**Background**

A maker of tool holders supplies SK40 holders (DIN 69871) to shops whose milling spindles feed coolant through the drawbar. Each holder needs a pull stud: a headed stud that screws into its small end, so that the spindle's gripper can pull it into the taper. It is the only link that keeps the tool in the machine.

**Goals**

- Hold a drawbar pull of 15 kN, and take a proof pull of 37.5 kN without permanent set.
- Last 100,000 clampings without a crack.
- Pass 30 l/min of coolant at up to 70 bar, losing at most 3 bar, and keep the taper dry.
- Run to 15,000 rpm without balance correction.
- Fit with a 19 mm open wrench at 50 N m; more torque swells the holder's taper.
- Factory cost of €8 at most, at 12,000 a year.

**Constraints**

- DIN 69872, size 40, form A. Length 54 mm. From the seating face, the head ends at 26 ±0.1 mm and the pulling shoulder's rim is at 20 ±0.1 mm. The shoulder is 15° off square.
- Head 19 f7, neck 14 f7, flange 23 mm, centring diameter 17 f7, thread M16 x 2, class 6g, right-handed.
- Holder: end face 23 mm across; counterbore 17 H7, at least 8.2 mm deep, its mouth chamfered to 18 mm; full thread from 12 to 30 mm below the end face.
- Gripper: the fingers need the neck clear from 10 mm above the seating face and pass a fillet of up to R1.2 under the head. The drawbar knocks on the head's end to free the taper, and its coolant tube seals there with its own seal.
- Surroundings: water-based coolant, fine chips and grease.

---

Heights are in mm from the seating face, positive toward the head.

**What the stud must carry**

1. **Three loads set the section.** The drawbar pulls with 15 kN at each clamping, and the proof pull is 37.5 kN. Tightening adds preload: with a torque factor of 0.2, 50 N m / (0.2 x 0.016 m) = 15.6 kN. I limit the nominal stress at proof load to 450 MPa, because a quenched, uncarburised core yields at roughly 600 MPa.

2. **The standard fixes the outside, so the choices lie within it.** Open are the coolant passage, the seal, the wrench grip, the transitions, the steel and the way it is made.

**Coolant through the middle of a loaded bolt**

3. **A straight 7 mm bore.** At 30 l/min the coolant runs at 13 m/s, or 0.84 bar of velocity pressure. Entry, exit and wall friction cost about 1.7 times that, so 1.4 bar. A 5 mm bore would lose about 5.5 bar. An 8 mm bore would leave 82 mm² in the thread relief and 455 MPa at proof load, over my limit.

4. **The thread relief is the weakest section.** It is 13 mm across, below the 13.4 mm thread root, so that the threading tool runs out in air. With the bore it has π/4 x (13² − 7²) = 94 mm². That gives 159 MPa at 15 kN and 398 MPa at proof load. The neck has 115 mm² and sees 131 MPa at 15 kN.

5. **12.5 mm of full thread.** The thread is 14.5 mm long, including a 2 mm tip chamfer that reaches below the root. At proof load the shear across the engaged thread is about 98 MPa.

**Keeping the taper dry**

6. **An O-ring in the pilot, not under the flange.** Coolant that creeps back along the thread must stop before the holder's end face. Between the holder's 18 mm chamfer and the flange's 21.8 mm edge, the seat is only 1.9 mm wide. A 2.1 mm groove does not fit there, and the flange must bear metal to metal to set the head's height. The pilot is 8 mm long and has room for a groove between two lands.

7. **A standard 14 x 1.5 nitrile ring.** The groove floor is 14.6 mm, which stretches the ring 4% and thins its cord to about 1.47 mm. The gap to the 17 mm counterbore is 1.2 mm, so the squeeze is 18%. The groove is 2.1 mm wide and about 70% full. Its floor corners have R0.4 and its edges are broken by 0.15 mm.

**Seating and tightening**

8. **The pilot stops short of the counterbore's floor.** At 8 mm against 8.2 mm, the flange always seats first. An undercut 1.7 mm wide and 16.3 mm across lets the grinding wheel run out. Its R0.5 corner ends at 17.3 mm, inside the holder's 18 mm chamfer.

9. **Two flats, not a hexagon.** Flats 18.9 mm apart fit the 19 mm wrench and leave about 97 mm² of seat, or 160 MPa under preload. A hexagon of the same width would leave 55 mm² and 285 MPa, and need four more cuts. The two flats are opposite each other, so they keep the stud balanced. One is engraved "DIN 69872 A 40", 0.1 mm deep, to tell the stud from a similar Japanese pattern. That takes away less than 10 mg, so it upsets the balance by less than 0.1 g mm.

10. **A 45° cone from flange to neck.** The flange's rim ends at about 3.5 mm, where an R1 round leads into the cone, and the cone lets the flats run up to about 6 mm at their middle. An R2.5 fillet leads into the neck. The neck reaches its ground diameter by 9.8 mm, below the fingers' limit of 10 mm.

**A hard head on a tough thread**

11. **Case-hardening steel 16MnCr5.** After its fillet and edge round, the pulling shoulder has about 86 mm² of projected area, so 174 MPa at 15 kN even if the fingers bear all round. It must be hard. Steel hardened throughout to 58 HRC would make the thread sensitive to notches; tempered to suit the thread, it would leave the shoulder soft. I carburise 0.5 to 0.75 mm deep and temper to 58 HRC, with thread, relief and bore stopped off. The case ends on the pilot's leading land, where the section is 188 mm².

12. **An R1 fillet under the head.** It stays within the fingers' R1.2 and eases the corner that is loaded afresh at every clamping. A 30° lead-in, 2.2 mm long, guides the head between the open fingers.

**Cost: precision only where something touches**

13. **Turned from 24 mm bar.** The bar over the stud's length weighs 192 g for a 70 g stud. A forging would save part of that, but it needs dies, and the same faces would still have to be turned and ground. In lots of one or two thousand, bar suits the €8 aim better.

14. **Blacken everything, then grind only the working faces.** This needs no masking for the black oxide and leaves no coating on the ground fits. The turned neck has 0.1 mm a side for grinding, and the ground length ends in a step of that height at 9.4 mm.

15. **A 60° centre seat at each end of the bore.** Both are ground after hardening, so that head, neck and pilot share one axis. The head's seat is 7.6 mm across. The tip's is 8.5 mm, because it bears the tailstock and has no case.

**Making the stud**

- Turn: face, drill, countersink, turn pilot, relief and groove, cut the thread, turn neck and head on the tailstock, part off.
- Face the head to length and countersink its seat.
- Mill both flats in one holding; they are open at both ends. Engrave the marking in one of them.
- Stop off thread, relief and bore, carburise, quench and temper.
- Blacken in hot oxide.
- Grind the centre seats, then pilot, seating face, neck, shoulder, rim and lead-in between centres.
- Check for cracks, proof-pull and gauge.

Bought: the O-ring.

**Assembly**

1. Wash grit out of the bore, groove and thread.
2. Slip a thin sleeve over the thread and leading land.
3. Grease the O-ring, slide it over the sleeve and let it drop into the groove without a twist.
4. Oil the stud and pack it singly, with step 5 printed on the bag.
5. The user wipes the thread, puts a medium-strength, oil-tolerant threadlocker on it, runs the stud into the holder by hand, tightens it to 50 N m and lets the threadlocker cure.

**Check against the brief**

- Standard sizes: met. Length 54, head end 26, shoulder 20 mm at 15°; head 18.97, neck 13.975 and pilot 16.975 mm, each mid-f7; flange 23 mm; thread crest 15.9 mm, within 6g.
- Holder and gripper room: met. The tip is at 28 mm in a thread 30 mm deep; neck and head fillet are within the fingers' limits.
- Drawbar's knock and tube seal: not shown yet. The head's end has a flat, hard ring for them, from 7.6 to 16.4 mm across; the clamping test must include the knock, and the pressure test the tube.
- 15 kN pull: met on stress, 159 MPa at the relief. Preload, pull and coolant thrust added in full make 31.9 kN, or 339 MPa.
- 37.5 kN proof pull: 398 MPa by calculation; freedom from set to be tested.
- 100,000 clampings: to be tested. The places to watch are the first engaged thread, the head fillet and the seal groove's R0.4 corners, which lie in the hard case.
- Coolant loss: met by estimate, 1.4 bar.
- Dry taper at 70 bar: to be tested. Over the tolerances the squeeze may range from 11 to 24%, and the low end is thin.
- 15,000 rpm: balanced by its shape, but for less than 0.1 g mm from the marking; to be tested.
- Wrench and torque: met, 18.9 mm across flats. Even if all 50 N m reached the relief, twist and preload together would make 275 MPa, against my limit of 450.
- €8 at 12,000 a year: not costed. Bar stock, two flats, a standard ring and selective grinding serve it; the engraving adds a step. Quotes for material, machining, heat treatment and grinding must settle it before release.

Weak spots:

- The 15.6 kN preload barely exceeds the pull, and coolant thrust adds up to 1.3 kN. The flange stays shut only because part of the pull goes into stretching the shank, and high thread friction at fitting could lower the preload enough to let it open. The torque limit rules out more preload, so loosening must be tested. A loose stud can throw the tool, so it is fitted with a medium-strength, oil-tolerant threadlocker. Before release, the preload at 50 N m must be measured with the threadlocker on, and the loosening test run at the lowest value.
- Black oxide rusts without its oil film, and the ground faces have no oxide at all. Water-based coolant can wash the oil off, so a corrosion test must show whether oil and grease protect the stud; if they don't, the finish must change.
- A similar Japanese pattern is 3 mm taller, and the gripper can lose a tool on the wrong stud. The marking's letters are only about 1.4 mm high, so packaging and a height check must also prevent a mix-up.

design.py (build123d, millimetres) builds the pieces and their assembly, and ends with product, the parts list, where each made piece names the folder of its shop programs. Its other words: bodies: what moves as one, the first standing still; order: each copy with the way it comes from, and how far; stands: false if it is held, hung or bolted down; mounted: what a wall, door or bench holds; part_of: the larger machine; yearly: how many are made in a year; spec: the ratings, loads, sizes and flows of such a product.

FILE: design.py
"""Pull stud DIN 69872 form A for an SK40 tool holder, bored for through coolant."""
from math import ceil, radians, tan

from build123d import *


# Heights run along the axis, from the flange's seating face toward the head
LENGTH = 54
END_Z = 26
TIP_Z = END_Z - LENGTH

# Head and neck: DIN 69872 size 40, for the spindle's gripper
HEAD_D = 19 - 0.03  # middle of f7
LEAD_IN = 2.2
LEAD_IN_ANGLE = 30
PULL_Z = 20
PULL_ANGLE = 15  # the standard's pulling face
HEAD_FILLET = 1  # under the head
HEAD_ROUND = 0.2
NECK_D = 14 - 0.025  # middle of f7
NECK_FILLET = 2.5

# The ground neck ends in a small step, as high as the grinding stock; the fillet below it stays as turned
GRIND_STOCK = 0.1
STEP_Z = 9.4
STEP_FILLET = 0.5

# Flange: seats on the small end of a DIN 69871 SK40 holder
FLANGE_D = 23
FLANGE_RIM = 3.9
FLANGE_CHAMFER = 0.6
FLANGE_ROUND = 1
CONE_ANGLE = 45
FLATS = 18.9
MARKING = {"DIN 69872": 1.9, "A 40": 4.1}  # lines engraved in one flat, and their heights
MARKING_SIZE = 2
MARKING_DEPTH = 0.1

# Pilot: 17 f7 in the holder's 17 H7 counterbore, and shorter than it, so that the flange seats
PILOT_D = 17 - 0.025  # middle of f7
PILOT_LENGTH = 8
PILOT_LEAD = 0.3  # lead-in for the O-ring
UNDERCUT_WIDTH = 1.7
UNDERCUT_D = 16.3  # the wheel's run-out at the flange
UNDERCUT_FILLET = 0.5

# Seal: metric O-ring 14 x 1.5, squeezed 18% by the counterbore (11 to 24% over the tolerances)
CORD = 1.5
GROOVE_Z = -4.8
GROOVE_WIDTH = 2.1
GROOVE_D = 14.6  # the groove's floor
GROOVE_FILLET = 0.4
GROOVE_EDGE = 0.15  # edge break

# Thread: ISO 261 M16 x 2, class 6g, right-handed, with a relief of DIN 76 diameter
THREAD_D = 16
PITCH = 2
THREAD_ANGLE = 60
CREST_D = THREAD_D - 0.1  # class 6g allows 15.68 to 15.96
ROOT_D = 13.4
ROOT_WIDTH = PITCH / 6
THREAD_START = TIP_Z - 1.2
THREAD_LENGTH = 14.5
TIP_CHAMFER = 2
RELIEF_D = 13
RELIEF_FILLET = 1
RAMP_ANGLE = 30

# Coolant bore, with a ground centre seat at each end
BORE_D = 7  # straight through
HEAD_SEAT_D = 7.6
TIP_SEAT_D = 8.5  # wider, since it bears the tailstock and has no case
SEAT_ANGLE = 60

END_D = HEAD_D - 2 * LEAD_IN * tan(radians(LEAD_IN_ANGLE))
NECK_TOP = PULL_Z - (HEAD_D - NECK_D) / 2 * tan(radians(PULL_ANGLE))
STEP_D = NECK_D + 2 * GRIND_STOCK
STEP_TOP = STEP_Z + GRIND_STOCK / tan(radians(RAMP_ANGLE))
NECK_FOOT = FLANGE_RIM + (FLANGE_D - STEP_D) / 2 / tan(radians(CONE_ANGLE))
UNDERCUT_FOOT = -UNDERCUT_WIDTH + (PILOT_D - UNDERCUT_D) / 2 / tan(radians(RAMP_ANGLE))
THREAD_END = TIP_Z + THREAD_LENGTH
RELIEF_FOOT = THREAD_END + (CREST_D - RELIEF_D) / 2 / tan(radians(RAMP_ANGLE))
AXIS_Z = HEAD_D / 2

# Corners of the turned outline, from tip to head: diameter, height, radius
OUTLINE = {
    "tip": (CREST_D - 2 * TIP_CHAMFER, TIP_Z, 0),
    "thread start": (CREST_D, TIP_Z + TIP_CHAMFER, 0),
    "thread end": (CREST_D, THREAD_END, 0),
    "relief start": (RELIEF_D, RELIEF_FOOT, RELIEF_FILLET),
    "relief end": (RELIEF_D, -PILOT_LENGTH, RELIEF_FILLET),
    "pilot edge": (PILOT_D - 2 * PILOT_LEAD * tan(radians(RAMP_ANGLE)), -PILOT_LENGTH, 0),
    "pilot start": (PILOT_D, PILOT_LEAD - PILOT_LENGTH, 0),
    "pilot end": (PILOT_D, -UNDERCUT_WIDTH, 0),
    "undercut start": (UNDERCUT_D, UNDERCUT_FOOT, UNDERCUT_FILLET),
    "undercut end": (UNDERCUT_D, 0, UNDERCUT_FILLET),
    "flange edge": (FLANGE_D - 2 * FLANGE_CHAMFER, 0, 0),
    "flange start": (FLANGE_D, FLANGE_CHAMFER, 0),
    "flange end": (FLANGE_D, FLANGE_RIM, FLANGE_ROUND),
    "neck foot": (STEP_D, NECK_FOOT, NECK_FILLET),
    "step": (STEP_D, STEP_Z, 0),
    "neck start": (NECK_D, STEP_TOP, STEP_FILLET),
    "neck end": (NECK_D, NECK_TOP, HEAD_FILLET),
    "head start": (HEAD_D, PULL_Z, HEAD_ROUND),
    "head end": (HEAD_D, END_Z - LEAD_IN, 0),
    "end": (END_D, END_Z, 0),
}


def thread_turn():
    """One turn of the thread's groove."""
    mouth = ROOT_WIDTH + (THREAD_D - ROOT_D) * tan(radians(THREAD_ANGLE / 2))
    with BuildPart() as turn:
        with BuildLine():
            Helix(PITCH, PITCH, ROOT_D / 2)
        with BuildSketch(Plane.XZ):
            Polygon((ROOT_D / 2, -ROOT_WIDTH / 2), (THREAD_D / 2, -mouth / 2),
                    (THREAD_D / 2, mouth / 2), (ROOT_D / 2, ROOT_WIDTH / 2), align=None)
        sweep(is_frenet=True)
    return turn.part


def make_stud():
    thread_groove = thread_turn()
    with BuildPart() as stud:
        # Turned body
        with BuildSketch(Plane.XZ) as section:
            Polygon((0, TIP_Z), *[(d / 2, z) for d, z, _ in OUTLINE.values()], (0, END_Z), align=None)
            for d, z, radius in OUTLINE.values():
                if radius:
                    fillet(section.vertices().sort_by_distance((d / 2, z))[0], radius)
            # Seal groove
            with Locations((GROOVE_D / 2, GROOVE_Z)):
                Rectangle(PILOT_D - GROOVE_D, GROOVE_WIDTH, align=(Align.MIN, Align.CENTER), mode=Mode.SUBTRACT)
            groove = (Axis.Y, GROOVE_Z - GROOVE_WIDTH, GROOVE_Z + GROOVE_WIDTH)
            chamfer(section.vertices().filter_by_position(*groove).group_by(Axis.X)[-1], GROOVE_EDGE)
            fillet(section.vertices().filter_by_position(*groove).group_by(Axis.X)[0], GROOVE_FILLET)
        revolve(axis=Axis.Z)
        # Thread, running out in the relief
        for n in range(ceil((RELIEF_FOOT - THREAD_START) / PITCH)):
            add(Pos(0, 0, THREAD_START + n * PITCH) * thread_groove, mode=Mode.SUBTRACT)
        # Coolant bore and centre seats
        for end, seat_d in ((Plane.XY.offset(END_Z), HEAD_SEAT_D), (Plane.YX.offset(-TIP_Z), TIP_SEAT_D)):
            with Locations(end):
                CounterSinkHole(BORE_D / 2, seat_d / 2, LENGTH, SEAT_ANGLE)
        # Wrench flats
        with BuildSketch():
            with GridLocations(0, FLATS + FLANGE_D, 1, 2):
                Rectangle(FLANGE_D, FLANGE_D)
        extrude(amount=NECK_FOOT, mode=Mode.SUBTRACT)
        # Marking in one flat, read with the head up
        with BuildSketch(Plane(origin=(0, FLATS / 2, 0), x_dir=(-1, 0, 0), z_dir=(0, 1, 0))):
            for line, z in MARKING.items():
                with Locations((0, z)):
                    Text(line, MARKING_SIZE)
        extrude(amount=-MARKING_DEPTH, mode=Mode.SUBTRACT)
    return stud.part


def make_o_ring():
    # Stretched 4% onto the groove's floor; the cord, which thins by 2%, keeps its free size
    with BuildPart() as ring:
        Torus((GROOVE_D + CORD) / 2, CORD / 2)
    return ring.part


if __name__ == "__main__":
    assembly = Compound(children=[
        Location((0, 0, AXIS_Z), (90, 0, 0)) * make_stud(),  # Stud-1
        Location((0, -GROOVE_Z, AXIS_Z), (90, 0, 0)) * make_o_ring(),  # O-ring-1
    ])

product = {
    "name": "Pull stud DIN 69872 A, size 40",
    "yearly": 12000,
    "part_of": "SK40 tool holder",
    "pieces": {
        # Centre seats, pilot, seating face, neck, pulling face, rim and lead-in are ground bright after blackening; one finish for all
        "Stud": {"folder": "stud", "material": "case-hardening steel 16MnCr5", "finish": "blackened steel"},
        "O-ring": {"bought": "ORING 14x1.5", "material": "rubber NBR", "finish": "black rubber"},
    },
    "bodies": {"stud": ["Stud-1", "O-ring-1"]},
    # The O-ring is stretched over a sleeve that covers the thread and first land; one straight move
    "order": [{"put": ["Stud-1"]}, {"put": ["O-ring-1"], "from": [0, 1, 0], "travel": 30}],
    "stands": False,
    # Screwed into the tool holder, which holds it by thread and flange
    "mounted": ["Stud-1"],
    "spec": {
        "size": [FLANGE_D, LENGTH, HEAD_D],
        "grams": 70,
        "mates": [["Stud-1", "SK40 pull stud"], ["Stud-1", "M16"]],
        # Coolant pressure, and the drawbar's pull: it acts all round the pulling face, given at its centre
        "loads": [{"on": "Stud-1", "newtons": 15000, "way": [0, -1, 0], "at": [0, -PULL_Z, AXIS_Z]},
                  {"in": "Stud-1", "bar": 70}],
        "flows": [{"of": "coolant", "bar": 70, "in": [0, 1 - END_Z, AXIS_Z], "out": [0, -1 - TIP_Z, AXIS_Z], "bore": BORE_D}],
    },
}
